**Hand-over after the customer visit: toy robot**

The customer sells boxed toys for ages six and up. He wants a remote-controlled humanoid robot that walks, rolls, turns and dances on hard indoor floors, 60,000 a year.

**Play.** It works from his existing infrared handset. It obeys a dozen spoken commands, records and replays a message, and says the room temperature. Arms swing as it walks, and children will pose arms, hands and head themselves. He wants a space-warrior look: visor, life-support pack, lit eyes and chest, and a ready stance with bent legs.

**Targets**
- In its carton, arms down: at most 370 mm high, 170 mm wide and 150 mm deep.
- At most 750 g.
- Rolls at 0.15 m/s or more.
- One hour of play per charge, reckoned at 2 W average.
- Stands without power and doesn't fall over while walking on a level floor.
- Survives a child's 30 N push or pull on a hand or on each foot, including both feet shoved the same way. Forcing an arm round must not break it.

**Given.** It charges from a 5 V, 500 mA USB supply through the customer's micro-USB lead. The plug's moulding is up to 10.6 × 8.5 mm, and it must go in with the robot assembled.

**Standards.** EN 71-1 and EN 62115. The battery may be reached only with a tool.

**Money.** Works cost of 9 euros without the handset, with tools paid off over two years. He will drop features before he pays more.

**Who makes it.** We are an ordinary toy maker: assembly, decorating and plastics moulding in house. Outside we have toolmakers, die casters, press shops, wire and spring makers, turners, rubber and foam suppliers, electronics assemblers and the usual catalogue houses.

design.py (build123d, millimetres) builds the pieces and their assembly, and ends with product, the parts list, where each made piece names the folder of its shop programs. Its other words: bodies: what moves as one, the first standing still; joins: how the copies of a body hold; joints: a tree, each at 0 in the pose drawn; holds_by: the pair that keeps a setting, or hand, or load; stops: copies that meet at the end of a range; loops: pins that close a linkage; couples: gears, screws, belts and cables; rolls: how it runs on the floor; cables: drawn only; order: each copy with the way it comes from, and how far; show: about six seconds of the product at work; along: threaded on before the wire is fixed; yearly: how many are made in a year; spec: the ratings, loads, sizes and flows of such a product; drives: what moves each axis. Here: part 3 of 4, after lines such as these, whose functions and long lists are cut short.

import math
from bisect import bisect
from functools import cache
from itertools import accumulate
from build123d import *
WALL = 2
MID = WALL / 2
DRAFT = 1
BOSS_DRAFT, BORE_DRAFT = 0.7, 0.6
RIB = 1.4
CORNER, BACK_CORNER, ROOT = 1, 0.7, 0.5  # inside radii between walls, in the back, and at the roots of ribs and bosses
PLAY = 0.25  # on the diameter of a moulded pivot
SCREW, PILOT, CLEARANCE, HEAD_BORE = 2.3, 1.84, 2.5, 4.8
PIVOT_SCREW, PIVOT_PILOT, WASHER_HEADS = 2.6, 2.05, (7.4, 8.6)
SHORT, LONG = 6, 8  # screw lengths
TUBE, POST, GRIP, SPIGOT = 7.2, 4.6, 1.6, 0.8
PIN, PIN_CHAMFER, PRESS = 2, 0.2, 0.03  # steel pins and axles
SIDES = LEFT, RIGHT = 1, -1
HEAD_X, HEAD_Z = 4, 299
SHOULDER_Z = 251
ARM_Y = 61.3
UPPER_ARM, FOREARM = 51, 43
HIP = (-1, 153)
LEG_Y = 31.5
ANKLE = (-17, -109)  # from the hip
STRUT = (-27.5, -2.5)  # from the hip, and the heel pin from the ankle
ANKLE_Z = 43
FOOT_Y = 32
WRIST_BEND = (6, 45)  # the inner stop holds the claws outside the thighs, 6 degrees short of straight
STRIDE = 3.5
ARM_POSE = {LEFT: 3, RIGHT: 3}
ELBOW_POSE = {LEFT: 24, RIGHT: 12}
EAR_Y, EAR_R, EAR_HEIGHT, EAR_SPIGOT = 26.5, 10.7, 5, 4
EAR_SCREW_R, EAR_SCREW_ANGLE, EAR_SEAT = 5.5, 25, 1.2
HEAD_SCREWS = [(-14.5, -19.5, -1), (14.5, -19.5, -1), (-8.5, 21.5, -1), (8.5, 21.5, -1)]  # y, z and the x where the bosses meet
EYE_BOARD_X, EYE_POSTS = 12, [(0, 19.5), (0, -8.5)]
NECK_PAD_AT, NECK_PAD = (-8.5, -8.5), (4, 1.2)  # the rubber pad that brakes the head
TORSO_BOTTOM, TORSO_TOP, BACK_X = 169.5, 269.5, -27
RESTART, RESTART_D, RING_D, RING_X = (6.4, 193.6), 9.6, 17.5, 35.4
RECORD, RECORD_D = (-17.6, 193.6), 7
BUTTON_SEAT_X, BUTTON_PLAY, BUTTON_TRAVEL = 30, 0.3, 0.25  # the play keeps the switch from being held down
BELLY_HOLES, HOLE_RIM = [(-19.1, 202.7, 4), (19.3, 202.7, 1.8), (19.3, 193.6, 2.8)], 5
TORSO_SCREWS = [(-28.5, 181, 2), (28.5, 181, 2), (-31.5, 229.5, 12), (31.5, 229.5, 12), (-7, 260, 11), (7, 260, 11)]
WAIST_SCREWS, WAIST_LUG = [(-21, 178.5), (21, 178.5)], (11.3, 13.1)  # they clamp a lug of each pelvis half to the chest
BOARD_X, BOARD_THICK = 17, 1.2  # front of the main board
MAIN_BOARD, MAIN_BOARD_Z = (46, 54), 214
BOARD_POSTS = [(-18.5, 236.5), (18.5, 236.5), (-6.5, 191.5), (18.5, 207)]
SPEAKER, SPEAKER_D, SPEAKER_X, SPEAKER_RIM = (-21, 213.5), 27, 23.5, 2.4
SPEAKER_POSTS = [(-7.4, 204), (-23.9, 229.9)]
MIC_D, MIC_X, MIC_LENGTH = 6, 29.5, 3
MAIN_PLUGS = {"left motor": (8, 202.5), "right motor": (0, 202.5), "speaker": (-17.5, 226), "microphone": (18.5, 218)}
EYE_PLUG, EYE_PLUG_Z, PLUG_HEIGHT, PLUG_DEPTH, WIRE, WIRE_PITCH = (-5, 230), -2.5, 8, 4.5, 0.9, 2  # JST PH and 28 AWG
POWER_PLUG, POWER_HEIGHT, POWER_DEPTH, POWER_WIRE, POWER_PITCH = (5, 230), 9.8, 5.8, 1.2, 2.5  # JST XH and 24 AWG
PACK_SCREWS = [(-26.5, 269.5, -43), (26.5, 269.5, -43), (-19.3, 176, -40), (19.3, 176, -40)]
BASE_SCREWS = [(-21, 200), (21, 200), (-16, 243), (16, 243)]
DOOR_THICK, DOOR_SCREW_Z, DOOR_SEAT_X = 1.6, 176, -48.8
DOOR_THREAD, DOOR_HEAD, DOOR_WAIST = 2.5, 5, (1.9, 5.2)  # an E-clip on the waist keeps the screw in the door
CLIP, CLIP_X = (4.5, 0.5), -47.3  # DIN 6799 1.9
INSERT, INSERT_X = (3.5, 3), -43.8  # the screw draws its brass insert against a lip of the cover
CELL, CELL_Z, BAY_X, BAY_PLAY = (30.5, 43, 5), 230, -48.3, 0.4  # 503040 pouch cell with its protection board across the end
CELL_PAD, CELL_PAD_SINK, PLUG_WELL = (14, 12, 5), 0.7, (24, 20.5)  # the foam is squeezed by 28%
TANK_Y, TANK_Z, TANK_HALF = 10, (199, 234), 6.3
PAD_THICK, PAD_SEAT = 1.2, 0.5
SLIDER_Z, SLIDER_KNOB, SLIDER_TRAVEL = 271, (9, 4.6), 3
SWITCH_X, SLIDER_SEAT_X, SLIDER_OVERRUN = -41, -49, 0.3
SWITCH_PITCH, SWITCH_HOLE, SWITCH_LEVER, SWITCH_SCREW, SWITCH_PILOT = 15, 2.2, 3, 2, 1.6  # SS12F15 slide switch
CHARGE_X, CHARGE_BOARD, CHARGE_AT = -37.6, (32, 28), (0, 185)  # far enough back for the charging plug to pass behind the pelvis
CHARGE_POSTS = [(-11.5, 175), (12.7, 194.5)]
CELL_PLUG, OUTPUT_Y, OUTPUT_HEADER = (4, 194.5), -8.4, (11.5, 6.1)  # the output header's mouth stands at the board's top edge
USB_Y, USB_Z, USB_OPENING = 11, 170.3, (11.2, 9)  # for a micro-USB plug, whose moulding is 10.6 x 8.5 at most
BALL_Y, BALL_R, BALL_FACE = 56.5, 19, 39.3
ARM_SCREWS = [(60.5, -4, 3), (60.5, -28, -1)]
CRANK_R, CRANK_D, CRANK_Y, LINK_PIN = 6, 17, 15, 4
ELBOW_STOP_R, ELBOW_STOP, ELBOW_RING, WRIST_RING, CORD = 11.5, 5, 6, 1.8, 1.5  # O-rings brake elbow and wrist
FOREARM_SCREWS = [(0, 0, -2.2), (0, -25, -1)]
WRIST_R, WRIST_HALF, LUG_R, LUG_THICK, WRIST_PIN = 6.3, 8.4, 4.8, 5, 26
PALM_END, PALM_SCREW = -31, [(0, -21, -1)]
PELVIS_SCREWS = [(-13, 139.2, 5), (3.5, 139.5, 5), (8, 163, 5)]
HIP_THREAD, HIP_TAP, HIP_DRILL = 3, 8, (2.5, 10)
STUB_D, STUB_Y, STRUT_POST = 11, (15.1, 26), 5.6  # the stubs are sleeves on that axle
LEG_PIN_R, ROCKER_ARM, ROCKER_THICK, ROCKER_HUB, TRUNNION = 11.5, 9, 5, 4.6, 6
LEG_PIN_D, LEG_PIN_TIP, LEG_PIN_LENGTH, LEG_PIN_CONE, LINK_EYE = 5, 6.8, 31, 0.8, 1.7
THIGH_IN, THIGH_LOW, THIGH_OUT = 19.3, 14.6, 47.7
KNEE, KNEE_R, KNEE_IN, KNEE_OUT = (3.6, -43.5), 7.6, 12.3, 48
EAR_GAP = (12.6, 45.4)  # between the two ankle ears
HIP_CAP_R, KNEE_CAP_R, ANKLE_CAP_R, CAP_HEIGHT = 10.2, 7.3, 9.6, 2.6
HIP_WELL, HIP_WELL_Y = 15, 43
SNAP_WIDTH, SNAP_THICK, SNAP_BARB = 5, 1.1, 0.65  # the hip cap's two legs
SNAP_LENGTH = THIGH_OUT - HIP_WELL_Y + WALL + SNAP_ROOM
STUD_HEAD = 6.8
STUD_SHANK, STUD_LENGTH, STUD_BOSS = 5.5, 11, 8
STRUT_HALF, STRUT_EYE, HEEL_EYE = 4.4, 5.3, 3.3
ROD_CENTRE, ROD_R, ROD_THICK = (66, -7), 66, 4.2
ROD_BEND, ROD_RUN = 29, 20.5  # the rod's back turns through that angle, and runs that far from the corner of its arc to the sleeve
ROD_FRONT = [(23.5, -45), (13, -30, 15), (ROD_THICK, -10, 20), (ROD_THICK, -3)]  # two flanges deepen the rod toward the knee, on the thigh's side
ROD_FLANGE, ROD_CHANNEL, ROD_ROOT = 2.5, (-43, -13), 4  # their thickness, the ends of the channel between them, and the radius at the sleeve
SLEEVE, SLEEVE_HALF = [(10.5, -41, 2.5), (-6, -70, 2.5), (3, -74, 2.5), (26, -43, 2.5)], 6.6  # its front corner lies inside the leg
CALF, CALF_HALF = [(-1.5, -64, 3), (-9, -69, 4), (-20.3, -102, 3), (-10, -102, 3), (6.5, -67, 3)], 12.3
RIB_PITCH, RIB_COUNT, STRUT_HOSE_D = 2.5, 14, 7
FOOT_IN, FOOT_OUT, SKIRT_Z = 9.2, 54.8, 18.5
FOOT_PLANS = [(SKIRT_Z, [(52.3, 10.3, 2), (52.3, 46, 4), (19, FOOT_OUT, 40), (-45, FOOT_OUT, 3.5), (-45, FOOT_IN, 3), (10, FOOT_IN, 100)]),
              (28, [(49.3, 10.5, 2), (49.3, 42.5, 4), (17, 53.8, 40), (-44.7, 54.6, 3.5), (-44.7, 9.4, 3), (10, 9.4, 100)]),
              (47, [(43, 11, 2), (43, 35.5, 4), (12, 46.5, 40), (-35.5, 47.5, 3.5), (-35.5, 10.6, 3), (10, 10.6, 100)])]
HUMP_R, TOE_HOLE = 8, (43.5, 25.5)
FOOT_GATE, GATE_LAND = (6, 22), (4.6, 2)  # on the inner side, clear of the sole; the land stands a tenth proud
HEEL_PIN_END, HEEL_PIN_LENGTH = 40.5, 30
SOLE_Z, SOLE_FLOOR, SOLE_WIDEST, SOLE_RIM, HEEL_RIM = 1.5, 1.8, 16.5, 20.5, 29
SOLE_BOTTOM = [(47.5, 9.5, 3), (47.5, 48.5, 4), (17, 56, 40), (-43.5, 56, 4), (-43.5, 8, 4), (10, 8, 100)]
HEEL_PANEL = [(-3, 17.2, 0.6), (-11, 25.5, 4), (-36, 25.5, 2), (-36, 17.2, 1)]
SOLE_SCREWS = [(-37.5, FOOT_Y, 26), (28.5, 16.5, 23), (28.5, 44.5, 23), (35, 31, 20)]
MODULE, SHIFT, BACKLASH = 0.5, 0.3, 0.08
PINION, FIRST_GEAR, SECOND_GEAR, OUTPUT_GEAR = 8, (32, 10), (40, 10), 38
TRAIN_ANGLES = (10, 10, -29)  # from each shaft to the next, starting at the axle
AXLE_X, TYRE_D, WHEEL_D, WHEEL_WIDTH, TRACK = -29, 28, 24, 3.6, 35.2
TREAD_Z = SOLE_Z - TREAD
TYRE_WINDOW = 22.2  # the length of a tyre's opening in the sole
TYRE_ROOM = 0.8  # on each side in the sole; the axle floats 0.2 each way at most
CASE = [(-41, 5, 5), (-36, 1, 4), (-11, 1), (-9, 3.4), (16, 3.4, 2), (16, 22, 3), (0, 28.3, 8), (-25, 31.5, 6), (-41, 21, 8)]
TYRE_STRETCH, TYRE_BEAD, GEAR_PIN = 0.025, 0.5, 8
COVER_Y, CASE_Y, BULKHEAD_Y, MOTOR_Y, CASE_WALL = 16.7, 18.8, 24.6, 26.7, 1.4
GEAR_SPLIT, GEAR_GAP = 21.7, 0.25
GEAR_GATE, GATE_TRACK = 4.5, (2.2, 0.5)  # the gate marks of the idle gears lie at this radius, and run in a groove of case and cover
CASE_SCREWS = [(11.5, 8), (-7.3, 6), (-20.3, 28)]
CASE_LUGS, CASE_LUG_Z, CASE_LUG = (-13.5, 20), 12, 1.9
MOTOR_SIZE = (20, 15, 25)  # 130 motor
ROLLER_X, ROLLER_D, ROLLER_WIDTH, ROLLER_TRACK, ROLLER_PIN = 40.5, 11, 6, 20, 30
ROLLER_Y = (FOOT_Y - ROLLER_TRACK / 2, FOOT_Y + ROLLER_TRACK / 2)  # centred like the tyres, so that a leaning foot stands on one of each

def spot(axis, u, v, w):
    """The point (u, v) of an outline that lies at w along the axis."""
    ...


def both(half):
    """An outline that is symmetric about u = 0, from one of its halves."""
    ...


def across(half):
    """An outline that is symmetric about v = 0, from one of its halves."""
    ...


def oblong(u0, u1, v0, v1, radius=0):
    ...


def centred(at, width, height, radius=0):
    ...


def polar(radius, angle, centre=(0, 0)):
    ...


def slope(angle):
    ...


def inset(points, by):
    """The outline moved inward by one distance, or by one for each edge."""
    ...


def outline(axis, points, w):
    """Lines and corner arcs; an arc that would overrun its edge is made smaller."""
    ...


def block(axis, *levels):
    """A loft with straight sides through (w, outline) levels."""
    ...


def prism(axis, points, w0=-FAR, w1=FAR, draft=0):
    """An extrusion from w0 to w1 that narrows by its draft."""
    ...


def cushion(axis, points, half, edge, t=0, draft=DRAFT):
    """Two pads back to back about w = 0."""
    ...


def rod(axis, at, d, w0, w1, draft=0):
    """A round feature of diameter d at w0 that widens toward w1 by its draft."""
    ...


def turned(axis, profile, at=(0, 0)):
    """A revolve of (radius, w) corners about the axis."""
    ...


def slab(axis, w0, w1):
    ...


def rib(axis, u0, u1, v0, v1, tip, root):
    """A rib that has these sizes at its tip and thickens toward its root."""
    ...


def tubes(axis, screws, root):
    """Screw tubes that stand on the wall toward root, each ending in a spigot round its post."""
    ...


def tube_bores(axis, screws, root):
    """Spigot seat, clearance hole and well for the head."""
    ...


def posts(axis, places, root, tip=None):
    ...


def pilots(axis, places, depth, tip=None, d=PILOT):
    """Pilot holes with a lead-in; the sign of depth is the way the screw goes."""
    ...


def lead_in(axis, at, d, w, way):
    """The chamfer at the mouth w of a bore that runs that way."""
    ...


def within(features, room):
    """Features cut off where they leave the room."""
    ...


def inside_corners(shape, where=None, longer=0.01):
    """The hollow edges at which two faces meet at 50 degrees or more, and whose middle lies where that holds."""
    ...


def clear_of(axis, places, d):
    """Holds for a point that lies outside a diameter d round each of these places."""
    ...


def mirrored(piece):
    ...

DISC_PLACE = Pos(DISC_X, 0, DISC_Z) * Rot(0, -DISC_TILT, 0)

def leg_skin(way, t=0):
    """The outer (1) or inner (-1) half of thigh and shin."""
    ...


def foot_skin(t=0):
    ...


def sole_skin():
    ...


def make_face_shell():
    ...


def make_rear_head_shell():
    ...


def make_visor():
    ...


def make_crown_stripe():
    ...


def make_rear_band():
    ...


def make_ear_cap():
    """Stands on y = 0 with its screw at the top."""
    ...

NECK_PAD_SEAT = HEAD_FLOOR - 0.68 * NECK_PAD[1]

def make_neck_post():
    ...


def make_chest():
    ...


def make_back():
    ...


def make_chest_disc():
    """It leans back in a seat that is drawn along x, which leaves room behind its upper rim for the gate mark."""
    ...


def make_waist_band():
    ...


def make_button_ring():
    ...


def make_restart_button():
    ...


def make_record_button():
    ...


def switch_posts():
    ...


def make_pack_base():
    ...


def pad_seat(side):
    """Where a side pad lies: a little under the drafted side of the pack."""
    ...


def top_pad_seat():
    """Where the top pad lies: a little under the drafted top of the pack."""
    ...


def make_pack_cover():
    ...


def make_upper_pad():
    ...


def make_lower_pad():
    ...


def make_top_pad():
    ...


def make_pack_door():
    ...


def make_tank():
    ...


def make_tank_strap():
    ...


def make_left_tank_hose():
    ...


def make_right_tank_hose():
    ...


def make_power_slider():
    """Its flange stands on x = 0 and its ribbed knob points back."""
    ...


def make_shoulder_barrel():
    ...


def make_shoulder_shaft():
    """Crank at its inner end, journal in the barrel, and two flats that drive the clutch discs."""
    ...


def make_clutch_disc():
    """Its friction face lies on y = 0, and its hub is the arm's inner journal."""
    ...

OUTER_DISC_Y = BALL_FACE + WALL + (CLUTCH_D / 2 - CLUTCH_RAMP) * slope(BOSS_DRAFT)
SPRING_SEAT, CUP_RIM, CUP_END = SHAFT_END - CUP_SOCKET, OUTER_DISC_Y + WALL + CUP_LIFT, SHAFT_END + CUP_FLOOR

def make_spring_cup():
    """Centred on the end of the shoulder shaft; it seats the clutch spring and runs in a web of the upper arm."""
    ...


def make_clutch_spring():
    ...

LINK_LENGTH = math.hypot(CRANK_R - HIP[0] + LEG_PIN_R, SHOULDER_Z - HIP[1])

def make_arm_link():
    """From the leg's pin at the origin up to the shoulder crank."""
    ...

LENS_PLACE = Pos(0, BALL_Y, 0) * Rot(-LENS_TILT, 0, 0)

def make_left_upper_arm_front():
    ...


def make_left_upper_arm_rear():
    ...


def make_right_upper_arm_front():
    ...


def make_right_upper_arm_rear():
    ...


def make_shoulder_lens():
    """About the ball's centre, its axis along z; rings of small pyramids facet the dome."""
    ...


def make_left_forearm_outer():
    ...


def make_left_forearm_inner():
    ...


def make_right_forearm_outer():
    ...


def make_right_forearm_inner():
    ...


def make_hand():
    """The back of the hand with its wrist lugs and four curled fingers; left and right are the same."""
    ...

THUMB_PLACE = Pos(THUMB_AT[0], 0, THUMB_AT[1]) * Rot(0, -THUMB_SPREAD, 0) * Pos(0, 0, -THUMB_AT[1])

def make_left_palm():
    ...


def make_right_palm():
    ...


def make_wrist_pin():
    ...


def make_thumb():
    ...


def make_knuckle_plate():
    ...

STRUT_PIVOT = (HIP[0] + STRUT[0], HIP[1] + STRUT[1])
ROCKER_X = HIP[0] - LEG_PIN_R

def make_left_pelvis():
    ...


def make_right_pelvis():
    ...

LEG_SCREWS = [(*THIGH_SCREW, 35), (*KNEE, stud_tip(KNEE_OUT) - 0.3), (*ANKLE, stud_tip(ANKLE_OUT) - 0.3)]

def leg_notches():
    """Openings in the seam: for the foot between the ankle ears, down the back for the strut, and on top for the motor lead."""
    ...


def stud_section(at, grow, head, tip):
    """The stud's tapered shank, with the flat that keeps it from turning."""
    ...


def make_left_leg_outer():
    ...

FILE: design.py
@cache
def make_left_leg_inner():
    room, pin_at = leg_skin(-1, MID) + slab("y", LEG_Y, 60), (-LEG_PIN_R, 0)
    with BuildPart() as part:
        add(leg_skin(-1))
        add(leg_skin(-1, WALL), mode=Mode.SUBTRACT)
        fillet(inside_corners(part.part, lambda p: KNEE[1] + 2 * KNEE_R < p.Z < KNEE[1] / 2), CORNER)
        add(leg_notches(), mode=Mode.SUBTRACT)
        through_caps = [(x, z, meet - SPIGOT) for x, z, meet in LEG_SCREWS[1:]]
        pin_boss = [rod("y", pin_at, LEG_PIN_D + 2 * WALL, LEG_Y - 0.2, 15, BOSS_DRAFT), rib("y", -LEG_PIN_R, -STUB_D / 2 - 1, -3, 3, 24.6, 15)]
        add(within([rod("y", (0, 0), STUB_D + 3.2, 25, 15, BOSS_DRAFT), *pin_boss] + tubes("y", LEG_SCREWS[:1] + through_caps, 3), room))
        fillet(inside_corners(part.part, lambda p: p.Y < THIGH_IN + WALL + 0.1).filter_by(GeomType.CIRCLE).filter_by(lambda e: e.length > math.pi * TUBE), ROOT)
        add(tube_bores("y", LEG_SCREWS[:1], 3) + [bore & slab("y", 0, s[2]) for bore, s in zip(tube_bores("y", LEG_SCREWS[1:], 3), LEG_SCREWS[1:])], mode=Mode.SUBTRACT)
        add([rod("y", (0, 0), STUB_D + PLAY - 0.1, 26, 18, BOSS_DRAFT), lead_in("y", (0, 0), STUB_D + PLAY, THIGH_IN, 1)], mode=Mode.SUBTRACT)
        add(rod("y", pin_at, LEG_PIN_D - PRESS, 15, LEG_Y), mode=Mode.SUBTRACT)  # reamed, since a drafted seat would let the pin rock
    return part.part


def make_leg_pin():
    """Borne by both halves of the thigh, it stands into the pelvis, where it carries the arm link and lies in the rocker's fork."""
    return make_pin(LEG_PIN_LENGTH, LEG_PIN_D, LEG_PIN_CONE)


def make_right_leg_outer():
    return mirrored(make_left_leg_outer())


def make_right_leg_inner():
    return mirrored(make_left_leg_inner())


def dome(radius, height):
    """A shallow cap that stands on y = 0."""
    with BuildPart() as part:
        with BuildSketch(Plane.XY):
            with BuildLine():
                TangentArc((0, height), (radius, 0.7), tangent=(1, 0))
                Polyline((radius, 0.7), (radius, 0), (0, 0), (0, height))
            make_face()
        revolve(axis=Axis.Y)
    return part.part


def make_hip_cap():
    """Its two legs snap under the well's floor with square barbs, so that a child can't prise it off."""
    r, catch = HIP_WELL / 2 - 0.1, -SNAP_LENGTH
    leg = [(r - SNAP_THICK - 0.15, 0.5), (r, 0.5), (r, catch), (r + SNAP_BARB, catch), (r + SNAP_BARB, catch - 0.5), (r - 0.2, catch - 2.4), (r - SNAP_THICK + 0.1, catch - 2.4)]
    with BuildPart() as part:
        add(dome(HIP_CAP_R, CAP_HEIGHT))
        add(turned("y", leg) & prism("y", centred((0, 0), SNAP_WIDTH, 2 * HIP_CAP_R), 0.5, -12, DRAFT))
    return part.part


def pivot_cap(radius):
    with BuildPart() as part:
        add(dome(radius, CAP_HEIGHT))
        add([rod("y", (0, 0), STUD_SHANK + 0.2, -1, 4), rod("y", (0, 0), STUD_HEAD + 0.2, CAP_HEIGHT - 1.2, 4)], mode=Mode.SUBTRACT)
    return part.part


def make_knee_cap():
    return pivot_cap(KNEE_CAP_R)


def make_ankle_cap():
    return pivot_cap(ANKLE_CAP_R)


def make_cap_stud():
    """The pale centre of a cap: the nut of the screw that comes through the leg. Its head bears on y = 0."""
    with BuildPart() as part:
        add(dome(STUD_HEAD / 2, 1.4))
        add(stud_section((0, 0), 0, 0, -STUD_LENGTH))
        add(pilots("y", [(0, 0)], STUD_LENGTH - 0.4, -STUD_LENGTH), mode=Mode.SUBTRACT)
    return part.part


def strut_hollow():
    """The channel that a slide cores out of rod, sleeve and calf, open toward the leg."""
    (low, high), half = ROD_CHANNEL, STRUT_HALF - ROD_FLANGE
    blade = prism("y", [(0, high), (0, low), (60, low - 1.1), (60, high + 1.1)]) & prism("z", across([(-1, half - 0.2), (61, half + 0.8)]))
    sleeve = prism("y", [(10, -45.8), (-3, -68.8), (60, -69.9), (60, -44.8)]) & prism("z", across([(-10, SLEEVE_HALF - 2.1), (61, SLEEVE_HALF - 1.2)]))
    calf = prism("y", [(-6.6, -70.6), (-16.8, -99.7), (60, -100.8), (60, -69.5)]) & prism("z", across([(-25, CALF_HALF - 3.3), (61, CALF_HALF - 2.2)]))
    return (blade & rod("y", ROD_CENTRE, 2 * (ROD_R - ROD_THICK), -10, 10)) + sleeve + calf


def hose_seat(angle):
    """That far round the back of the strut's rod from the hose's middle, with x toward the rod's centre."""
    return Pos(ROD_R, 0, 0) * Rot(0, -angle, 0) * Pos(-ROD_R, 0, 0)


RIB_ANGLE = math.degrees(RIB_PITCH / ROD_R)
HOSE_ARC = (RIB_COUNT - 1) * RIB_ANGLE
HOSE_PLACE = Pos(ROD_CENTRE[0] - ROD_R, 0, ROD_CENTRE[1]) * hose_seat(HOSE_ARC / 2)


def make_strut():
    """The rear link of the leg's parallelogram; left and right are the same."""
    bend = (0, ROD_CENTRE[1] - ROD_R * slope(ROD_BEND / 2))
    crook = polar(ROD_RUN, ROD_BEND - 90, bend)
    with BuildPart() as part:
        add(cushion("y", [(0, -3), (*bend, ROD_R), (*crook, ROD_ROOT), polar(ROD_ROOT, -ROD_BEND - 90, crook), *ROD_FRONT], STRUT_HALF, 0.8))
        add(turned("y", across([(STRUT_EYE, 0), (STRUT_EYE - 0.1, STRUT_HALF + 0.1, 0.6), (0, STRUT_HALF + 0.1)])))
        add(cushion("y", SLEEVE, SLEEVE_HALF, 2))
        add(cushion("y", CALF, CALF_HALF, 2.4) & prism("x", both([(CALF_HALF + 1.2, -110), (CALF_HALF - 1.6, -69.5, 2), (SLEEVE_HALF - 1, -64.5)])))
        add(cushion("y", [(ANKLE[0] - 2.2, -101), (ANKLE[0] + 2.2, -101), (ANKLE[0] + 2.2, ANKLE[1]), (ANKLE[0] - 2.2, ANKLE[1])], STRUT_HALF - 0.6, 0))
        add(turned("y", across([(HEEL_EYE, 0), (HEEL_EYE - 0.1, STRUT_HALF - 0.4), (0, STRUT_HALF - 0.4)]), ANKLE))
        add(strut_hollow(), mode=Mode.SUBTRACT)
        fillet(inside_corners(part.part, longer=2 * CALF_HALF), CORNER)
        add([rod("y", at, d, 0, side * 6, BORE_DRAFT) for at, d in (((0, 0), STRUT_POST + PLAY + 0.1), (ANKLE, PIN + 0.2)) for side in SIDES], mode=Mode.SUBTRACT)
    return part.part


def make_strut_hose():
    r = STRUT_HOSE_D / 2
    with BuildPart() as part:
        with BuildSketch(Plane(hose_seat(-HOSE_ARC / 2))):
            Circle(r - 0.55)
        revolve(axis=Axis((ROD_R, 0, 0), (0, -1, 0)), revolution_arc=HOSE_ARC)
        add([hose_seat(k * RIB_ANGLE - HOSE_ARC / 2) * turned("z", across([(r, 0.8, 0.4), (0, 0.8)])) for k in range(RIB_COUNT)])
        add(rod("y", (ROD_R, 0), 2 * ROD_R + 0.06, -10, 10), mode=Mode.SUBTRACT)
    return part.part

# Feet

HEEL_PIN = (STRUT[0], ANKLE_Z + STRUT[1])
ROLLER_AXLE = (ROLLER_X, TREAD_Z + ROLLER_D / 2)
ROLLER_SADDLES = (ROLLER_Y[0] - ROLLER_WIDTH / 2 - 0.3 - 1.8, ROLLER_Y[1] + ROLLER_WIDTH / 2 + 0.3)


def foot_side_holes():
    """On the inner side the ankle bore, the heel pin's hole and the toe hole; on the outer side the other ankle bore."""
    ankle_bore = lambda y0, y1: rod("y", (0, ANKLE_Z), STUD_BOSS + PLAY + 0.05, y0, y1, BOSS_DRAFT)
    inner = [ankle_bore(EAR_GAP[0] + 3, -20), rod("y", HEEL_PIN, PIN - PRESS, HEEL_PIN_END + 0.5, -20), rod("y", TOE_HOLE, 4.6, 11.4, -20)]
    return inner, [ankle_bore(EAR_GAP[1] - 3, 80)]


@cache
def make_left_foot():
    room = foot_skin(MID) + slab("z", 0, SKIRT_Z)
    with BuildPart() as part:
        add(foot_skin())
        add(prism("y", oblong(FOOT_GATE[0] - GATE_LAND[0] / 2, FOOT_GATE[0] + GATE_LAND[0] / 2, SKIRT_Z, FOOT_GATE[1] + GATE_LAND[1] / 2), FOOT_IN, FOOT_IN + MID))
        add(foot_skin(WALL), mode=Mode.SUBTRACT)
        heel_lugs = [rib("z", HEEL_PIN[0] - 4, HEEL_PIN[0] + 4, y, y + 2.2, HEEL_PIN[1] - 3.3, 50) for y in (LEG_Y - STRUT_HALF - 2.2, LEG_Y + STRUT_HALF)]
        roller_stays = [rib("z", ROLLER_X - 0.95, ROLLER_X + 0.95, y, y + 1.8, ROLLER_AXLE[1] + PIN / 2 + 0.05, 9) + rib("z", ROLLER_X - 3, ROLLER_X + 3, y, y + 1.8, 8.3, 45)
                        for y in ROLLER_SADDLES]
        roller_stays.append(rib("z", ROLLER_X - 0.6, ROLLER_X + 0.6, FOOT_IN + 2.4, ROLLER_SADDLES[0] + 1, 9, 45))
        add(within(posts("z", SOLE_SCREWS, 50) + heel_lugs + roller_stays, room))
        add(pilots("z", SOLE_SCREWS, 9), mode=Mode.SUBTRACT)
        add([prism("z", oblong(HEEL_PIN[0] - 4, HEEL_PIN[0] + 4, LEG_Y - STRUT_HALF + 0.2, LEG_Y + STRUT_HALF - 0.2), 42, 50),
             prism("z", oblong(-6, 10.5, LEG_Y - 6, LEG_Y + 6, 1), 36, 55)], mode=Mode.SUBTRACT)
        add(sum(foot_side_holes(), []), mode=Mode.SUBTRACT)
    return part.part


def make_right_foot():
    return mirrored(make_left_foot())

def sole_room(t):
    """The inside of the sole; the foot's skirt drops into its mouth."""
    mouth = inset(FOOT_PLANS[0][1], -0.12 - (WALL - t) * 0.4)
    floor = SOLE_Z + SOLE_FLOOR * t / WALL
    return block("z", (floor, inset(SOLE_BOTTOM, t - 0.4)), (SOLE_WIDEST - 1.5, inset(mouth, 0.1)), (HEEL_RIM + 2, inset(mouth, -0.15)))


def sole_relief():
    """On the outer side two shallow panels, and a third at the heel with three slanted grooves."""
    grooves = [[(x, 18), (x + 2, 18), (x - 2.5, 24.5), (x - 4.5, 24.5)] for x in (-12, -20, -28)]
    panels = [oblong(-36, -8, 4.5, 9, 1), oblong(19, 31, 5, 11, 1)]
    sunk = lambda shape, depth: prism("y", shape, 45, 70) - Pos(0, -depth, 0) * sole_skin()
    return [sunk(HEEL_PANEL, 0.3) + [sunk(shape, 0.6) for shape in grooves], *[sunk(shape, 0.6) for shape in panels]]


def sole(side):
    """The gearbox is the same in both feet, so its seat is shifted for the right one, not mirrored. Two ribs keep the motor in its pocket."""
    drive_y = lambda y: y if side > 0 else 2 * FOOT_Y - y
    floor, room = SOLE_Z + SOLE_FLOOR, sole_room(MID)
    lugs_at = [(x, FOOT_Y) for x in CASE_LUGS]
    with BuildPart() as part:
        add(sole_skin())
        add(sole_room(WALL), mode=Mode.SUBTRACT)
        fillet(inside_corners(part.part), CORNER)
        add(sole_relief(), mode=Mode.SUBTRACT)
        saddles = [rib("z", ROLLER_X - 3, ROLLER_X + 3, y, y + 1.8, 8, 0) for y in ROLLER_SADDLES]
        behind_motor = sorted(drive_y(MOTOR_Y + MOTOR_SIZE[2] + gap) for gap in (0.3, 8))
        motor_stops = [rib("z", MOTOR_AT[0] + dx - RIB / 2, MOTOR_AT[0] + dx + RIB / 2, *behind_motor, MOTOR_AT[1] + 1.5, 0) for dx in (-7.5, 7.5)]
        add(within(tubes("z", SOLE_SCREWS, 0) + posts("z", lugs_at, 0, CASE_LUG_Z) + saddles + motor_stops, room + slab("z", 15, 50)))
        add(tube_bores("z", SOLE_SCREWS, 0) + pilots("z", lugs_at, -8, CASE_LUG_Z), mode=Mode.SUBTRACT)
        add(prism("z", oblong(ROLLER_X - PIN / 2 - 0.1, ROLLER_X + PIN / 2 + 0.1, ROLLER_SADDLES[0] - 0.3, ROLLER_SADDLES[1] + 2.1), ROLLER_AXLE[1] - PIN / 2 - 0.35, 9), mode=Mode.SUBTRACT)
        add([prism("z", centred((ROLLER_X, y), ROLLER_D + 0.4, ROLLER_WIDTH + 0.5), 0, ROLLER_D) for y in ROLLER_Y], mode=Mode.SUBTRACT)
        with BuildSketch(Plane.XY):
            with Locations(*[(AXLE_X, FOOT_Y + way * TRACK / 2) for way in (1, -1)]):
                Rectangle(TYRE_WINDOW, WHEEL_WIDTH + 2 * TYRE_ROOM)
            with Locations((-24, drive_y((COVER_Y + MOTOR_Y) / 2))):
                Rectangle(30, MOTOR_Y - COVER_Y + 0.3)
        extrude(amount=floor + 0.6, mode=Mode.SUBTRACT)
    return part.part


def make_left_sole():
    return sole(1)


def make_right_sole():
    return mirrored(sole(-1))


AXLE = (AXLE_X, TREAD_Z + TYRE_D / 2)
SECOND_SHAFT = polar(MODULE * (OUTPUT_GEAR + SECOND_GEAR[1]) / 2, TRAIN_ANGLES[0], AXLE)
FIRST_SHAFT = polar(MODULE * (SECOND_GEAR[0] + FIRST_GEAR[1]) / 2, TRAIN_ANGLES[1], SECOND_SHAFT)
MOTOR_AT = polar(MODULE * (FIRST_GEAR[0] + PINION) / 2, TRAIN_ANGLES[2], FIRST_SHAFT)


def can(grow, y0, y1, at=(0, 0), draft=0):
    """The section of a 130 motor: a round can with two flats."""
    return rod("y", at, MOTOR_SIZE[0] + 2 * grow, y0, y1, draft) & prism("y", centred(at, 30, MOTOR_SIZE[1] + 2 * grow), y0, y1, -draft)


def case_skin(t=0):
    return prism("y", inset(CASE, t), CASE_Y - (t > 0), MOTOR_Y - t * (MOTOR_Y - BULKHEAD_Y) / CASE_WALL, BOSS_DRAFT)


def gear_pin_seats():
    """Blind in case and cover, so that the pins are shut in."""
    return [rod("y", at, PIN + 0.06, GEAR_SPLIT - GEAR_PIN / 2 - 0.05, GEAR_SPLIT + GEAR_PIN / 2 + 0.05) for at in (FIRST_SHAFT, SECOND_SHAFT)]


def gate_track(shaft, face, way):
    width, depth = GATE_TRACK
    return turned("y", [(GEAR_GATE + side * (width / 2 + flare), face + way * (depth - flare)) for side, flare in ((-1, 0), (1, 0), (1, 1), (-1, 1))], shaft)


def make_gear_case():
    outer_wheel = FOOT_Y + TRACK / 2 - WHEEL_WIDTH / 2 - 0.15
    with BuildPart() as part:
        add(case_skin())
        add(prism("y", centred(MOTOR_AT, MOTOR_SIZE[0] + 2.6, MOTOR_SIZE[1] + 2.6, 5), MOTOR_Y - 0.5, MOTOR_Y + 10, BOSS_DRAFT))
        add(rod("y", AXLE, 7, outer_wheel, MOTOR_Y - 0.5, BOSS_DRAFT))
        for x0, x1, y0 in ((CASE_LUGS[0] - 3.6, MOTOR_AT[0] - 10.5, MOTOR_Y - 0.5), (14.5, CASE_LUGS[1] + 3.6, CASE_Y)):
            add(prism("y", oblong(x0, x1, CASE_LUG_Z, CASE_LUG_Z + CASE_LUG), y0, FOOT_Y + 3.5, 0.6))
        add(case_skin(CASE_WALL), mode=Mode.SUBTRACT)
        add(within(posts("y", CASE_SCREWS, MOTOR_Y, CASE_Y), case_skin(0.6)))
        fillet(inside_corners(part.part, clear_of("y", CASE_SCREWS, POST + 1)).filter_by_position(Axis.Y, BULKHEAD_Y - 0.1, MOTOR_Y + 0.1), CASE_WALL / 2)
        add(pilots("y", CASE_SCREWS, 6.5, CASE_Y) + [can(0.05, MOTOR_Y, 40, MOTOR_AT, BORE_DRAFT), rod("y", MOTOR_AT, 6.2, 20, 30)], mode=Mode.SUBTRACT)
        fillet(inside_corners(part.part, longer=MOTOR_SIZE[0] / 2).filter_by_position(Axis.Y, MOTOR_Y - 0.1, MOTOR_Y + 0.1), ROOT)
        add(gear_pin_seats() + [gate_track(FIRST_SHAFT, BULKHEAD_Y, 1)], mode=Mode.SUBTRACT)
        add([rod("y", AXLE, 4.6, outer_wheel - 2.5, 20, BOSS_DRAFT), rod("y", AXLE, PIN + 0.2, 20, 60)], mode=Mode.SUBTRACT)
        add([rod("z", (x, FOOT_Y), CLEARANCE, 10, 15) + prism("z", centred((x, FOOT_Y + 3), CLEARANCE, 6), 10, 15) for x in CASE_LUGS], mode=Mode.SUBTRACT)
    return part.part


def make_gear_cover():
    with BuildPart() as part:
        extrude(Face(outline("y", CASE, COVER_Y)), CASE_Y - COVER_Y, dir=(0, 1, 0))
        with BuildSketch(Plane.XZ.offset(-COVER_Y)):
            with Locations(*CASE_SCREWS):
                Circle(CLEARANCE / 2)
            with Locations(AXLE):
                Circle(PIN / 2 + 0.1)
            with Locations(MOTOR_AT):
                Circle(1.5)
        extrude(amount=-3, mode=Mode.SUBTRACT)
        add(gear_pin_seats() + [gate_track(SECOND_SHAFT, CASE_Y, -1)], mode=Mode.SUBTRACT)
    return part.part


def teeth(count, y0, y1):
    """Involute teeth at 20 degrees with a short addendum; pinions are shifted out and wheels in."""
    (shift, addendum), pressure = (SHIFT, 0.9) if count < 17 else (-SHIFT, 0.95), math.radians(20)
    pitch = MODULE * count / 2
    base, tip, root = pitch * math.cos(pressure), pitch + MODULE * (addendum + shift), pitch - MODULE * (1.25 - shift)
    involute = lambda r: math.tan(a := math.acos(min(base / r, 1))) - a
    half = lambda r: math.degrees((MODULE * (math.pi / 2 + 2 * shift * math.tan(pressure)) - BACKLASH / 2) / (2 * pitch) + involute(pitch) - involute(r))
    start, edges = max(base, root), []
    for k in range(count):
        point = lambda r, way, tooth=k: spot("y", *polar(r, 360 * tooth / count + way * half(r)), y0)
        flanks = [[point(r, way) for r in (start, (start + tip) / 2, tip)] for way in (-1, 1)]
        edges += [Edge.make_three_point_arc(*flank) for flank in flanks]
        edges += [Edge.make_line(point(tip, -1), point(tip, 1)), Edge.make_line(point(root, 1), point(root, -1, k + 1))]
        edges += [Edge.make_line(point(root, way), point(start, way)) for way in (-1, 1) if start > root]
    return Solid.extrude(Face(Wire(edges)), (0, y1 - y0, 0))


LOW_PLANE = (CASE_Y + 0.2, GEAR_SPLIT - GEAR_GAP)
HIGH_PLANE = (GEAR_SPLIT + GEAR_GAP, BULKHEAD_Y - 0.2)


def make_motor_pinion():
    with BuildPart() as part:
        add(teeth(PINION, GEAR_SPLIT, HIGH_PLANE[1]))
        add(rod("y", (0, 0), PIN - PRESS, 15, 30), mode=Mode.SUBTRACT)
    return part.part


def make_first_gear():
    with BuildPart() as part:
        add([teeth(FIRST_GEAR[0], *HIGH_PLANE), teeth(FIRST_GEAR[1], LOW_PLANE[0], HIGH_PLANE[0])])
        add(rod("y", (0, 0), PIN + 0.12, 15, 30), mode=Mode.SUBTRACT)
    return part.part


def make_second_gear():
    with BuildPart() as part:
        add([teeth(SECOND_GEAR[0], *LOW_PLANE), teeth(SECOND_GEAR[1], LOW_PLANE[1], HIGH_PLANE[1])])
        add(rod("y", (0, 0), PIN + 0.12, 15, 30), mode=Mode.SUBTRACT)
    return part.part


def make_output_gear():
    with BuildPart() as part:
        add([teeth(OUTPUT_GEAR, *HIGH_PLANE), rod("y", (0, 0), 4.6, HIGH_PLANE[1], HIGH_PLANE[1] + 2.8)])
        add(rod("y", (0, 0), PIN - PRESS, 15, 30), mode=Mode.SUBTRACT)
    return part.part


AXLE_LENGTH = TRACK + WHEEL_WIDTH


def make_drive_axle():
    return make_pin(AXLE_LENGTH)


def make_heel_pin():
    return make_pin(HEEL_PIN_LENGTH)


def make_roller_pin():
    return make_pin(ROLLER_PIN)


def make_wheel():
    bore, rim, half = (PIN - PRESS) / 2, WHEEL_D / 2, WHEEL_WIDTH / 2
    with BuildPart() as part:
        add(turned("y", across([(bore, half - 0.3), (bore + 0.3, half), (2.6, half), (2.7, 0.8), (rim - 1.7, 0.8), (rim - 1.6, half), (rim - 0.3, half), (rim, half - 0.3),
                                (rim, 0.8), (rim + TYRE_BEAD, 0.3)])))
    return part.part


def make_tyre():
    """Stretched over the bead round the wheel's rim."""
    bore = WHEEL_D / 2 * (1 - TYRE_STRETCH)
    with BuildPart() as part:
        add(turned("y", across([(bore + TYRE_BEAD, 0.4), (bore, 0.9), (bore, WHEEL_WIDTH / 2), (TYRE_D / 2, WHEEL_WIDTH / 2, 0.8)])))
    return part.part


def make_roller():
    bore, rim, half = (PIN - PRESS) / 2, ROLLER_D / 2, ROLLER_WIDTH / 2
    with BuildPart() as part:
        add(turned("y", across([(bore, half), (2.2, half), (2.3, 0.8), (rim - 1.5, 0.8), (rim - 1.4, half), (rim - 0.05, half, 0.6), (rim, 0)])))
    return part.part


# Boards, bare: the push switches and the charge board's parts stand on the face toward +z, the other plugs on the face at z = 0

EYE_BOARD = [(3.5, -12, 1.5), (15, -4, 2), (15, 10, 2), (3.3, 15), (3.3, 22.6, 1.5)]


def board(points, holes):
    with BuildPart() as part:
        extrude(Face(outline("z", points, 0)), BOARD_THICK, dir=(0, 0, 1))
        with BuildSketch():
            with Locations(*holes):
                Circle(CLEARANCE / 2)
        extrude(amount=BOARD_THICK, mode=Mode.SUBTRACT)
    return part.part


MAIN_HOLES = [(y, z - MAIN_BOARD_Z) for y, z in BOARD_POSTS]
CHARGE_HOLES = [(CHARGE_AT[0] - y, z - CHARGE_AT[1]) for y, z in CHARGE_POSTS]


def make_main_board():
    return board(centred((0, 0), *MAIN_BOARD, 2), MAIN_HOLES)


def make_eye_board():
    return board(both(EYE_BOARD), EYE_POSTS)


def make_charge_board():
    return board(centred((0, 0), *CHARGE_BOARD, 1.5), CHARGE_HOLES)


# Bought parts

def tapping_screw(d, length, washer=0):
    """Its head bears on z = 0 and its shank points down."""
    head, height = 1.9 * d, 0.83 * d
    with BuildPart() as part:
        flange = [(washer / 2, 0), (washer / 2, 0.6), (head / 2, 0.6)] if washer else [(head / 2, 0)]
        add(turned("z", [(0, -length), (0.1 * d, -length), (d / 2, 0.8 * d - length), (d / 2, 0), *flange, (head / 2, height, 0.4 * d), (0, height)]))
        with BuildSketch(Plane.XY.offset(height)):
            Rectangle(d, 0.22 * d)
            Rectangle(0.22 * d, d)
        extrude(amount=-0.5 * d, mode=Mode.SUBTRACT)
    return part.part


def machine_screw(d, head, shank, washer=0):
    """Its head bears on z = 0; the shank is (radius, z) corners from the tip up."""
    height = 0.8 * d
    with BuildPart() as part:
        flange = [(washer / 2, 0), (washer / 2, 0.7), (head / 2, 0.7)] if washer else [(head / 2, 0)]
        add(turned("z", [(0, shank[0][1]), *shank, *flange, (head / 2, height, 0.4 * d), (0, height)]))
        with BuildSketch(Plane.XY.offset(height)):
            Rectangle(d, 0.22 * d)
            Rectangle(0.22 * d, d)
        extrude(amount=-0.5 * d, mode=Mode.SUBTRACT)
    return part.part


def make_hip_screw():
    r = HIP_THREAD / 2
    return machine_screw(HIP_THREAD, 5.6, [(r - 0.3, -SHORT), (r, 0.3 - SHORT), (r, 0)], WASHER_HEADS[1])


def make_door_screw():
    r, (waist, length) = DOOR_THREAD / 2, DOOR_WAIST
    return machine_screw(DOOR_THREAD, DOOR_HEAD, [(r - 0.3, -LONG), (r, 0.3 - LONG), (r, -length), (waist / 2, -length), (waist / 2, 0)])


def make_door_clip():
    outside, thick = CLIP
    with BuildPart() as part:
        with BuildSketch():
            Circle(outside / 2)
            Circle(DOOR_WAIST[0] / 2, mode=Mode.SUBTRACT)
            Rectangle(outside, 0.85 * DOOR_WAIST[0], align=(Align.MIN, Align.CENTER), mode=Mode.SUBTRACT)
        extrude(amount=thick)
    return part.part


def make_door_insert():
    with BuildPart() as part:
        with BuildSketch():
            Circle(INSERT[0] / 2)
            Circle(DOOR_THREAD / 2, mode=Mode.SUBTRACT)
        extrude(amount=-INSERT[1])
    return part.part


def make_pin(length, d=PIN, cone=PIN_CHAMFER):
    with BuildPart() as part:
        Cylinder(d / 2, length, align=(Align.CENTER, Align.CENTER, Align.MIN))
        chamfer(edges().filter_by(GeomType.CIRCLE), cone)
    return part.part


def make_o_ring(bore):
    with BuildPart() as part:
        Torus((bore + CORD) / 2, CORD / 2)
    return part.part


def make_neck_pad():
    with BuildPart() as part:
        Cylinder(NECK_PAD[0] / 2, NECK_PAD[1], align=(Align.CENTER, Align.CENTER, Align.MIN))
    return part.part


def make_motor():
    """Its front face on y = 0 and its shaft toward -y."""
    with BuildPart() as part:
        add(can(0, 0, MOTOR_SIZE[2]))
        fillet(faces().sort_by(Axis.Y)[0].edges(), 0.8)
        add([rod("y", (0, 0), 6, -1.6, 0), rod("y", (0, 0), 10, MOTOR_SIZE[2], MOTOR_SIZE[2] + 2)])
        add(rod("y", (0, 0), PIN + 0.06, -2, MOTOR_SIZE[2]), mode=Mode.SUBTRACT)
        add(rod("y", (0, 0), 12.6, 2, 19), mode=Mode.SUBTRACT)
    return part.part


def make_motor_rotor():
    with BuildPart() as part:
        add([rod("y", (0, 0), PIN, -9.5, MOTOR_SIZE[2] - 0.1), rod("y", (0, 0), 12, 2.1, 18.9)])
    return part.part


def make_cell():
    with BuildPart() as part:
        with BuildSketch(Plane.YZ):
            RectangleRounded(*CELL[:2], 1.5)
        extrude(amount=-CELL[2])
        fillet(edges().filter_by(Plane.YZ), 1)
    return part.part


def make_cell_pad():
    with BuildPart() as part:
        with BuildSketch(Plane.YZ):
            Rectangle(*CELL_PAD[:2])
        extrude(amount=-CELL_PAD[2])
    return part.part


def make_speaker():
    with BuildPart() as part:
        r = SPEAKER_D / 2
        add(turned("x", [(0, -0.8), (r - 2.5, -0.6), (r - 1.5, 0), (r, 0), (r, -SPEAKER_RIM + 0.05), (r - 4.5, -SPEAKER_RIM + 0.05), (7, -3.2), (7, -4.5), (0, -4.5)]))
    return part.part


def make_microphone():
    with BuildPart() as part:
        add(rod("x", (0, 0), MIC_D, 0, -MIC_LENGTH))
    return part.part


def make_push_switch():
    """6 x 6 x 5, standing on z = 0."""
    with BuildPart() as part:
        Box(6, 6, 3.5, align=(Align.CENTER, Align.CENTER, Align.MIN))
        add(rod("z", (0, 0), 3.6, 2 - BUTTON_TRAVEL, 4), mode=Mode.SUBTRACT)
    return part.part


def make_push_switch_key():
    with BuildPart() as part:
        add(rod("z", (0, 0), 3.5, 2, 5))
    return part.part


def make_slide_switch():
    """Its mounting ears lie on x = 0, and its lever points back."""
    with BuildPart() as part:
        with BuildSketch(Plane.YZ):
            RectangleRounded(SWITCH_PITCH + 4.6, 5.6, 1)
            with GridLocations(SWITCH_PITCH, 0, 2, 1):
                Circle(SWITCH_HOLE / 2, mode=Mode.SUBTRACT)
        extrude(amount=-0.5)
        with BuildSketch(Plane.YZ):
            Rectangle(10, 5.6)
        extrude(amount=5)
        add(prism("x", centred((0, 0), SWITCH_LEVER + SLIDER_TRAVEL + 0.06, SWITCH_LEVER + 0.1), -1, 2.05), mode=Mode.SUBTRACT)
    return part.part


def make_slide_switch_lever():
    with BuildPart() as part:
        add(prism("x", centred((0, 0), SWITCH_LEVER, SWITCH_LEVER), 2, SLIDER_SEAT_X - SWITCH_X - 1.85))
    return part.part


def make_plug(ways):
    """A JST PH header with its keyed plug, standing on z = 0."""
    with BuildPart() as part:
        Box(2 * ways + 1.9, PLUG_DEPTH, 6, align=(Align.CENTER, Align.CENTER, Align.MIN))
        with Locations((0, 0, 6)):
            Box(2 * ways + 1.8, 3.4, 2, align=(Align.CENTER, Align.CENTER, Align.MIN))
        with Locations((0, PLUG_DEPTH / 2, 4.5)):
            Box(2 * ways - 1.6, 1, 3, mode=Mode.SUBTRACT)
    return part.part


def make_power_plug(ways):
    """A JST XH header with its keyed plug, standing on z = 0."""
    width = POWER_PITCH * ways + 2.4
    with BuildPart() as part:
        Box(width, POWER_DEPTH, 7, align=(Align.CENTER, Align.CENTER, Align.MIN))
        Box(width - 0.2, 4.1, POWER_HEIGHT, align=(Align.CENTER, Align.CENTER, Align.MIN))
        with Locations((0, POWER_DEPTH / 2, 5.5)):
            Box(width - 4.4, 1, 3, mode=Mode.SUBTRACT)
    return part.part


def make_output_plug():
    """A side-entry JST XH header of four ways, lying on z = 0 with its mouth on y = 0 and its plug toward +y."""
    width, (length, height) = POWER_PITCH * 4 + 2.4, OUTPUT_HEADER
    with BuildPart() as part:
        Box(width, length, height, align=(Align.CENTER, Align.MAX, Align.MIN))
        with Locations((0, 0, height / 2)):
            Box(width - 0.2, POWER_HEIGHT - 7, 4.1, align=(Align.CENTER, Align.MIN, Align.CENTER))
    return part.part


def make_usb_socket():
    """Micro-USB B, lying on z = 0 with its mouth toward -y."""
    with BuildPart() as part:
        Box(7.5, 5, 2.5, align=(Align.CENTER, Align.MIN, Align.MIN))
        with Locations((0, 0, 1.25)):
            Box(6.9, 7, 1.85, mode=Mode.SUBTRACT)
    return part.part


# Where everything stands


def swing(angle):
    return Rot(0, -angle, 0)


def facing(side):
    """Turns a piece drawn for the left side so that it serves on either."""
    return Rot(0, 0, 0 if side > 0 else 180)


def upright(axis, at, w, way):
    """Stands a screw, pin or plug at w along the axis, its own z pointing that way."""
    return Plane(spot(axis, at[0], at[1], w), x_dir=spot(axis, 1, 0, 0), z_dir=spot(axis, 0, 0, way)).location


def screwed(axis, screws, way, side=1):
    """The screws of a set of tubes whose wells open that way; on the right side they are mirrored."""
    if axis == "y":
        return [upright(axis, s, side * (s[2] + way * GRIP), side * way) for s in screws]
    return [upright(axis, (s[0] * side, s[1]) if axis == "x" else (s[0], s[1] * side), s[2] + way * GRIP, way) for s in screws]


def crank_angle(pin):
    """The angle at which the link from the leg's pin holds the shoulder crank."""
    dx, dz = pin.X, pin.Z - SHOULDER_Z
    reach = math.hypot(dx, dz)
    return math.degrees(math.atan2(dz, dx) + math.acos((reach ** 2 + CRANK_R ** 2 - LINK_LENGTH ** 2) / (2 * reach * CRANK_R)))


def meshing(angle, count, next_count, toward):
    """The angle at which the next gear's teeth lie in the gaps of this one."""
    return toward + 180 + 180 / next_count - (angle - toward) * count / next_count


def hip(side):
    return Pos(HIP[0], 0, HIP[1]) * swing(side * STRIDE)


def ankle(side):
    return (hip(side) * Pos(ANKLE[0], 0, ANKLE[1])).position


LEG_PIN = {side: (hip(side) * Pos(-LEG_PIN_R, 0, 0)).position for side in SIDES}
CRANK_PIN = {side: spot("y", *polar(CRANK_R, crank_angle(LEG_PIN[side]), (0, SHOULDER_Z)), 0) for side in SIDES}
SECOND_PHASE = meshing(0, OUTPUT_GEAR, SECOND_GEAR[1], TRAIN_ANGLES[0])
FIRST_PHASE = meshing(SECOND_PHASE, SECOND_GEAR[0], FIRST_GEAR[1], TRAIN_ANGLES[1])
PINION_PHASE = meshing(FIRST_PHASE, FIRST_GEAR[0], PINION, TRAIN_ANGLES[2])

BODY = Pos(0, 0, ANKLE_Z - TREAD_Z - ankle(LEFT).Z)
HEAD = BODY * Pos(HEAD_X, 0, HEAD_Z)
EAR = {side: HEAD * swing(EAR_SCREW_ANGLE) * facing(side) * Pos(0, EAR_Y, 0) for side in SIDES}
SHOULDERS = BODY * Pos(0, 0, SHOULDER_Z)
SHAFT = {side: SHOULDERS * swing(crank_angle(LEG_PIN[side])) * Rot(0 if side > 0 else 180, 0, 0) for side in SIDES}
ARM = {side: SHOULDERS * swing(ARM_POSE[side]) for side in SIDES}
ELBOW = {side: ARM[side] * Pos(0, side * ARM_Y, -UPPER_ARM) * swing(ELBOW_POSE[side]) for side in SIDES}
WRIST = {side: ELBOW[side] * Pos(0, 0, -FOREARM) * Rot(side * WRIST_BEND[0], 0, 0) for side in SIDES}
LINK = {side: BODY * Plane(LEG_PIN[side], x_dir=Vector(0, 1, 0).cross(CRANK_PIN[side] - LEG_PIN[side]), z_dir=CRANK_PIN[side] - LEG_PIN[side]).location for side in SIDES}
ROCKER = BODY * Pos(ROCKER_X, 0, HIP[1]) * Rot(math.degrees(math.asin((LEG_PIN[LEFT].Z - HIP[1]) / ROCKER_ARM)), 0, 0)
LEG = {side: BODY * hip(side) for side in SIDES}
STRUT_TOP = {side: BODY * Pos(STRUT_PIVOT[0], side * LEG_Y, STRUT_PIVOT[1]) * swing(side * STRIDE) for side in SIDES}
FOOT = {side: BODY * Pos(ankle(side).X, 0, ankle(side).Z - ANKLE_Z) for side in SIDES}
DRIVE = {side: FOOT[side] * Pos(0, (side - 1) * FOOT_Y, 0) for side in SIDES}
SLIDER = BODY * Pos(0, -SLIDER_TRAVEL / 2, SLIDER_Z)
BOARD_BACK, CHARGE_FACE, CHARGE_TOP = BOARD_X - BOARD_THICK, CHARGE_X - BOARD_THICK, CHARGE_AT[1] + CHARGE_BOARD[1] / 2


def on_shaft(side, at, y=0, phase=0):
    return DRIVE[side] * Pos(at[0], y, at[1]) * swing(phase)


def on_leg(side, at, y):
    return LEG[side] * Pos(at[0], side * y, at[1]) * facing(side)


def on_charge_board(y, z):
    return BODY * Plane((CHARGE_FACE, y, z), x_dir=(0, -1, 0), z_dir=(-1, 0, 0)).location


if __name__ == "__main__":
    ear_cap, upper_pad, lower_pad, tank = make_ear_cap(), make_upper_pad(), make_lower_pad(), make_tank()
    barrel, shaft, disc, spring, link = make_shoulder_barrel(), make_shoulder_shaft(), make_clutch_disc(), make_clutch_spring(), make_arm_link()
    lens, hand, thumb, knuckle_plate = make_shoulder_lens(), make_hand(), make_thumb(), make_knuckle_plate()
    hip_cap, knee_cap, ankle_cap, stud, strut, strut_hose = make_hip_cap(), make_knee_cap(), make_ankle_cap(), make_cap_stud(), make_strut(), make_strut_hose()
    case, cover, axle, wheel, tyre, roller = make_gear_case(), make_gear_cover(), make_drive_axle(), make_wheel(), make_tyre(), make_roller()
    pinion, first_gear, second_gear, output_gear = make_motor_pinion(), make_first_gear(), make_second_gear(), make_output_gear()
    motor, rotor, ring, switch, key, plug = make_motor(), make_motor_rotor(), make_o_ring(ELBOW_RING), make_push_switch(), make_push_switch_key(), make_plug(2)
    wrist_ring, eye_plug, cup, leg_pin, hip_screw = make_o_ring(WRIST_RING), make_plug(4), make_spring_cup(), make_leg_pin(), make_hip_screw()
    short_screw, long_screw, switch_screw = tapping_screw(SCREW, SHORT), tapping_screw(SCREW, LONG), tapping_screw(SWITCH_SCREW, SHORT)
    short_washer_screw, long_washer_screw = tapping_screw(PIVOT_SCREW, SHORT, WASHER_HEADS[0]), tapping_screw(PIVOT_SCREW, LONG, WASHER_HEADS[1])
    gear_pin, wrist_pin, heel_pin, roller_pin = make_pin(GEAR_PIN), make_wrist_pin(), make_heel_pin(), make_roller_pin()
    assembly = Compound(children=[
        BODY * make_chest(),  # Chest-1
        BODY * make_back(),  # Back-1
        *[BODY * place * long_screw for place in screwed("x", TORSO_SCREWS, -1)],  # Torso screw
        BODY * DISC_PLACE * make_chest_disc(),  # Chest disc-1
        BODY * make_waist_band(),  # Waist band-1
        BODY * Pos(RING_X, *RESTART) * make_button_ring(),  # Button ring-1
        BODY * Pos(0, *RESTART) * make_restart_button(),  # Restart button-1
        BODY * Pos(0, *RECORD) * make_record_button(),  # Record button-1
        BODY * Pos(SPEAKER_X, *SPEAKER) * make_speaker(),  # Speaker-1
        *[BODY * upright("x", at, SPEAKER_X - SPEAKER_RIM + 0.05, -1) * short_washer_screw for at in SPEAKER_POSTS],  # Speaker screw
        BODY * Pos(MIC_X, *BELLY_HOLES[2][:2]) * make_microphone(),  # Microphone-1
        BODY * upright("x", (0, MAIN_BOARD_Z), BOARD_BACK, 1) * make_main_board(),  # Main board-1
        *[BODY * upright("x", at, BOARD_X, 1) * switch for at in (RESTART, RECORD)],  # Push switch
        *[BODY * upright("x", at, BOARD_X, 1) * key for at in (RESTART, RECORD)],  # Push switch key
        *[BODY * upright("x", at, BOARD_BACK, -1) * plug for at in MAIN_PLUGS.values()],  # Two-way plug
        BODY * upright("x", POWER_PLUG, BOARD_BACK, -1) * make_power_plug(2),  # Power plug-1
        BODY * upright("x", EYE_PLUG, BOARD_BACK, -1) * eye_plug,  # Eye plug-1
        HEAD * upright("x", (0, EYE_PLUG_Z), EYE_BOARD_X - BOARD_THICK, -1) * eye_plug,  # Eye plug-2
        *[BODY * upright("x", at, BOARD_BACK, -1) * short_screw for at in BOARD_POSTS],  # Main board screw
        HEAD * make_neck_post(),  # Neck post-1
        HEAD * Pos(*NECK_PAD_AT, NECK_PAD_SEAT) * make_neck_pad(),  # Neck pad-1
        HEAD * make_face_shell(),  # Face shell-1
        HEAD * make_rear_head_shell(),  # Rear head shell-1
        *[HEAD * place * long_screw for place in screwed("x", HEAD_SCREWS, -1)],  # Head screw
        HEAD * make_visor(),  # Visor-1
        HEAD * make_crown_stripe(),  # Crown stripe-1
        HEAD * make_rear_band(),  # Rear band-1
        *[EAR[side] * ear_cap for side in SIDES],  # Ear cap
        *[EAR[side] * upright("y", (0, EAR_SCREW_R), EAR_SEAT, 1) * short_screw for side in SIDES],  # Ear screw
        HEAD * upright("x", (0, 0), EYE_BOARD_X - BOARD_THICK, 1) * make_eye_board(),  # Eye board-1
        *[HEAD * upright("x", at, EYE_BOARD_X - BOARD_THICK, -1) * short_screw for at in EYE_POSTS],  # Eye board screw
        BODY * make_pack_base(),  # Pack base-1
        *[BODY * upright("x", at, BACK_X - WALL, -1) * long_screw for at in BASE_SCREWS],  # Pack base screw
        BODY * Plane((CHARGE_X, *CHARGE_AT), x_dir=(0, -1, 0), z_dir=(-1, 0, 0)).location * make_charge_board(),  # Charge board-1
        on_charge_board(USB_Y, USB_Z) * make_usb_socket(),  # USB socket-1
        on_charge_board(*CELL_PLUG) * make_power_plug(3),  # Cell plug-1
        on_charge_board(OUTPUT_Y, CHARGE_TOP) * make_output_plug(),  # Output plug-1
        *[BODY * upright("x", at, CHARGE_FACE, -1) * short_screw for at in CHARGE_POSTS],  # Charge board screw
        BODY * Pos(SWITCH_X, 0, SLIDER_Z) * make_slide_switch(),  # Slide switch-1
        SLIDER * Pos(SWITCH_X, 0, 0) * make_slide_switch_lever(),  # Slide switch lever-1
        *[BODY * upright("x", at, SWITCH_X - 0.5, -1) * switch_screw for at in switch_posts()],  # Switch screw
        SLIDER * Pos(SLIDER_SEAT_X + 0.1, 0, 0) * make_power_slider(),  # Power slider-1
        BODY * make_pack_cover(),  # Pack cover-1
        *[BODY * place * long_screw for place in screwed("x", PACK_SCREWS, -1)],  # Pack cover screw
        *[BODY * pad_seat(side) * Pos(0, side * (PAD_THICK / 2 + 0.02), 0) * upper_pad for side in SIDES],  # Upper pad
        *[BODY * pad_seat(side) * Pos(0, side * (PAD_THICK / 2 + 0.02), 0) * lower_pad for side in SIDES],  # Lower pad
        BODY * top_pad_seat() * Pos(0, 0, 0.02) * make_top_pad(),  # Top pad-1
        BODY * upright("x", (0, DOOR_SCREW_Z), INSERT_X + INSERT[1], 1) * make_door_insert(),  # Door insert-1
        BODY * Pos(BAY_X, 0, CELL_Z) * make_cell(),  # Cell-1
        BODY * Pos(BAY_X - CELL[2] + CELL_PAD_SINK, 0, CELL_Z) * make_cell_pad(),  # Cell pad-1
        BODY * make_pack_door(),  # Pack door-1
        BODY * upright("x", (0, DOOR_SCREW_Z), DOOR_SEAT_X, -1) * make_door_screw(),  # Door screw-1
        BODY * upright("x", (0, DOOR_SCREW_Z), CLIP_X, 1) * Rot(0, 0, -90) * make_door_clip(),  # Door clip-1
        *[BODY * Pos(0, side * TANK_Y, 0) * tank for side in SIDES],  # Tank
        BODY * make_tank_strap(),  # Tank strap-1
        BODY * make_left_tank_hose(),  # Left tank hose-1
        BODY * make_right_tank_hose(),  # Right tank hose-1

        *[SHOULDERS * facing(side) * barrel for side in SIDES],  # Shoulder barrel
        *[SHAFT[side] * shaft for side in SIDES],  # Shoulder shaft
        *[SHAFT[side] * Pos(0, y, 0) * facing(way) * disc for side in SIDES for y, way in ((BALL_FACE, 1), (OUTER_DISC_Y, -1))],  # Clutch disc
        *[SHAFT[side] * upright("y", (0, 0), OUTER_DISC_Y + WALL, 1) * spring for side in SIDES],  # Clutch spring
        *[SHAFT[side] * cup for side in SIDES],  # Spring cup
        *[SHAFT[side] * upright("y", (0, 0), CUP_END, 1) * long_washer_screw for side in SIDES],  # Clutch screw
        *[LINK[side] * facing(side) * link for side in SIDES],  # Arm link
        ARM[LEFT] * make_left_upper_arm_front(),  # Left upper arm front-1
        ARM[LEFT] * make_left_upper_arm_rear(),  # Left upper arm rear-1
        ARM[RIGHT] * make_right_upper_arm_front(),  # Right upper arm front-1
        ARM[RIGHT] * make_right_upper_arm_rear(),  # Right upper arm rear-1
        *[ARM[side] * facing(side) * LENS_PLACE * lens for side in SIDES],  # Shoulder lens
        *[ARM[side] * place * long_screw for side in SIDES for place in screwed("x", ARM_SCREWS, -1, side)],  # Upper arm screw
        ELBOW[LEFT] * make_left_forearm_outer(),  # Left forearm outer-1
        ELBOW[LEFT] * make_left_forearm_inner(),  # Left forearm inner-1
        ELBOW[RIGHT] * make_right_forearm_outer(),  # Right forearm outer-1
        ELBOW[RIGHT] * make_right_forearm_inner(),  # Right forearm inner-1
        *[ELBOW[side] * upright("y", (0, 0), 0, 1) * ring for side in SIDES],  # Elbow ring
        *[ELBOW[side] * place * long_screw for side in SIDES for place in screwed("y", FOREARM_SCREWS, -1, side)],  # Forearm screw
        *[ELBOW[side] * upright("x", (0, -FOREARM), 0, 1) * wrist_ring for side in SIDES],  # Wrist ring
        *[WRIST[side] * facing(side) * hand for side in SIDES],  # Hand
        WRIST[LEFT] * make_left_palm(),  # Left palm-1
        WRIST[RIGHT] * make_right_palm(),  # Right palm-1
        *[WRIST[side] * place * long_screw for side in SIDES for place in screwed("y", PALM_SCREW, -1, side)],  # Palm screw
        *[WRIST[side] * THUMB_PLACE * facing(side) * thumb for side in SIDES],  # Thumb
        *[WRIST[side] * facing(side) * knuckle_plate for side in SIDES],  # Knuckle plate
        *[WRIST[side] * upright("x", (0, 0), -WRIST_PIN / 2, 1) * wrist_pin for side in SIDES],  # Wrist pin
        BODY * make_left_pelvis(),  # Left pelvis-1
        BODY * make_right_pelvis(),  # Right pelvis-1
        *[BODY * place * long_screw for place in screwed("y", PELVIS_SCREWS, 1)],  # Pelvis screw
        *[BODY * upright("x", at, WAIST_LUG[0] - 0.05, -1) * long_screw for at in WAIST_SCREWS],  # Waist screw
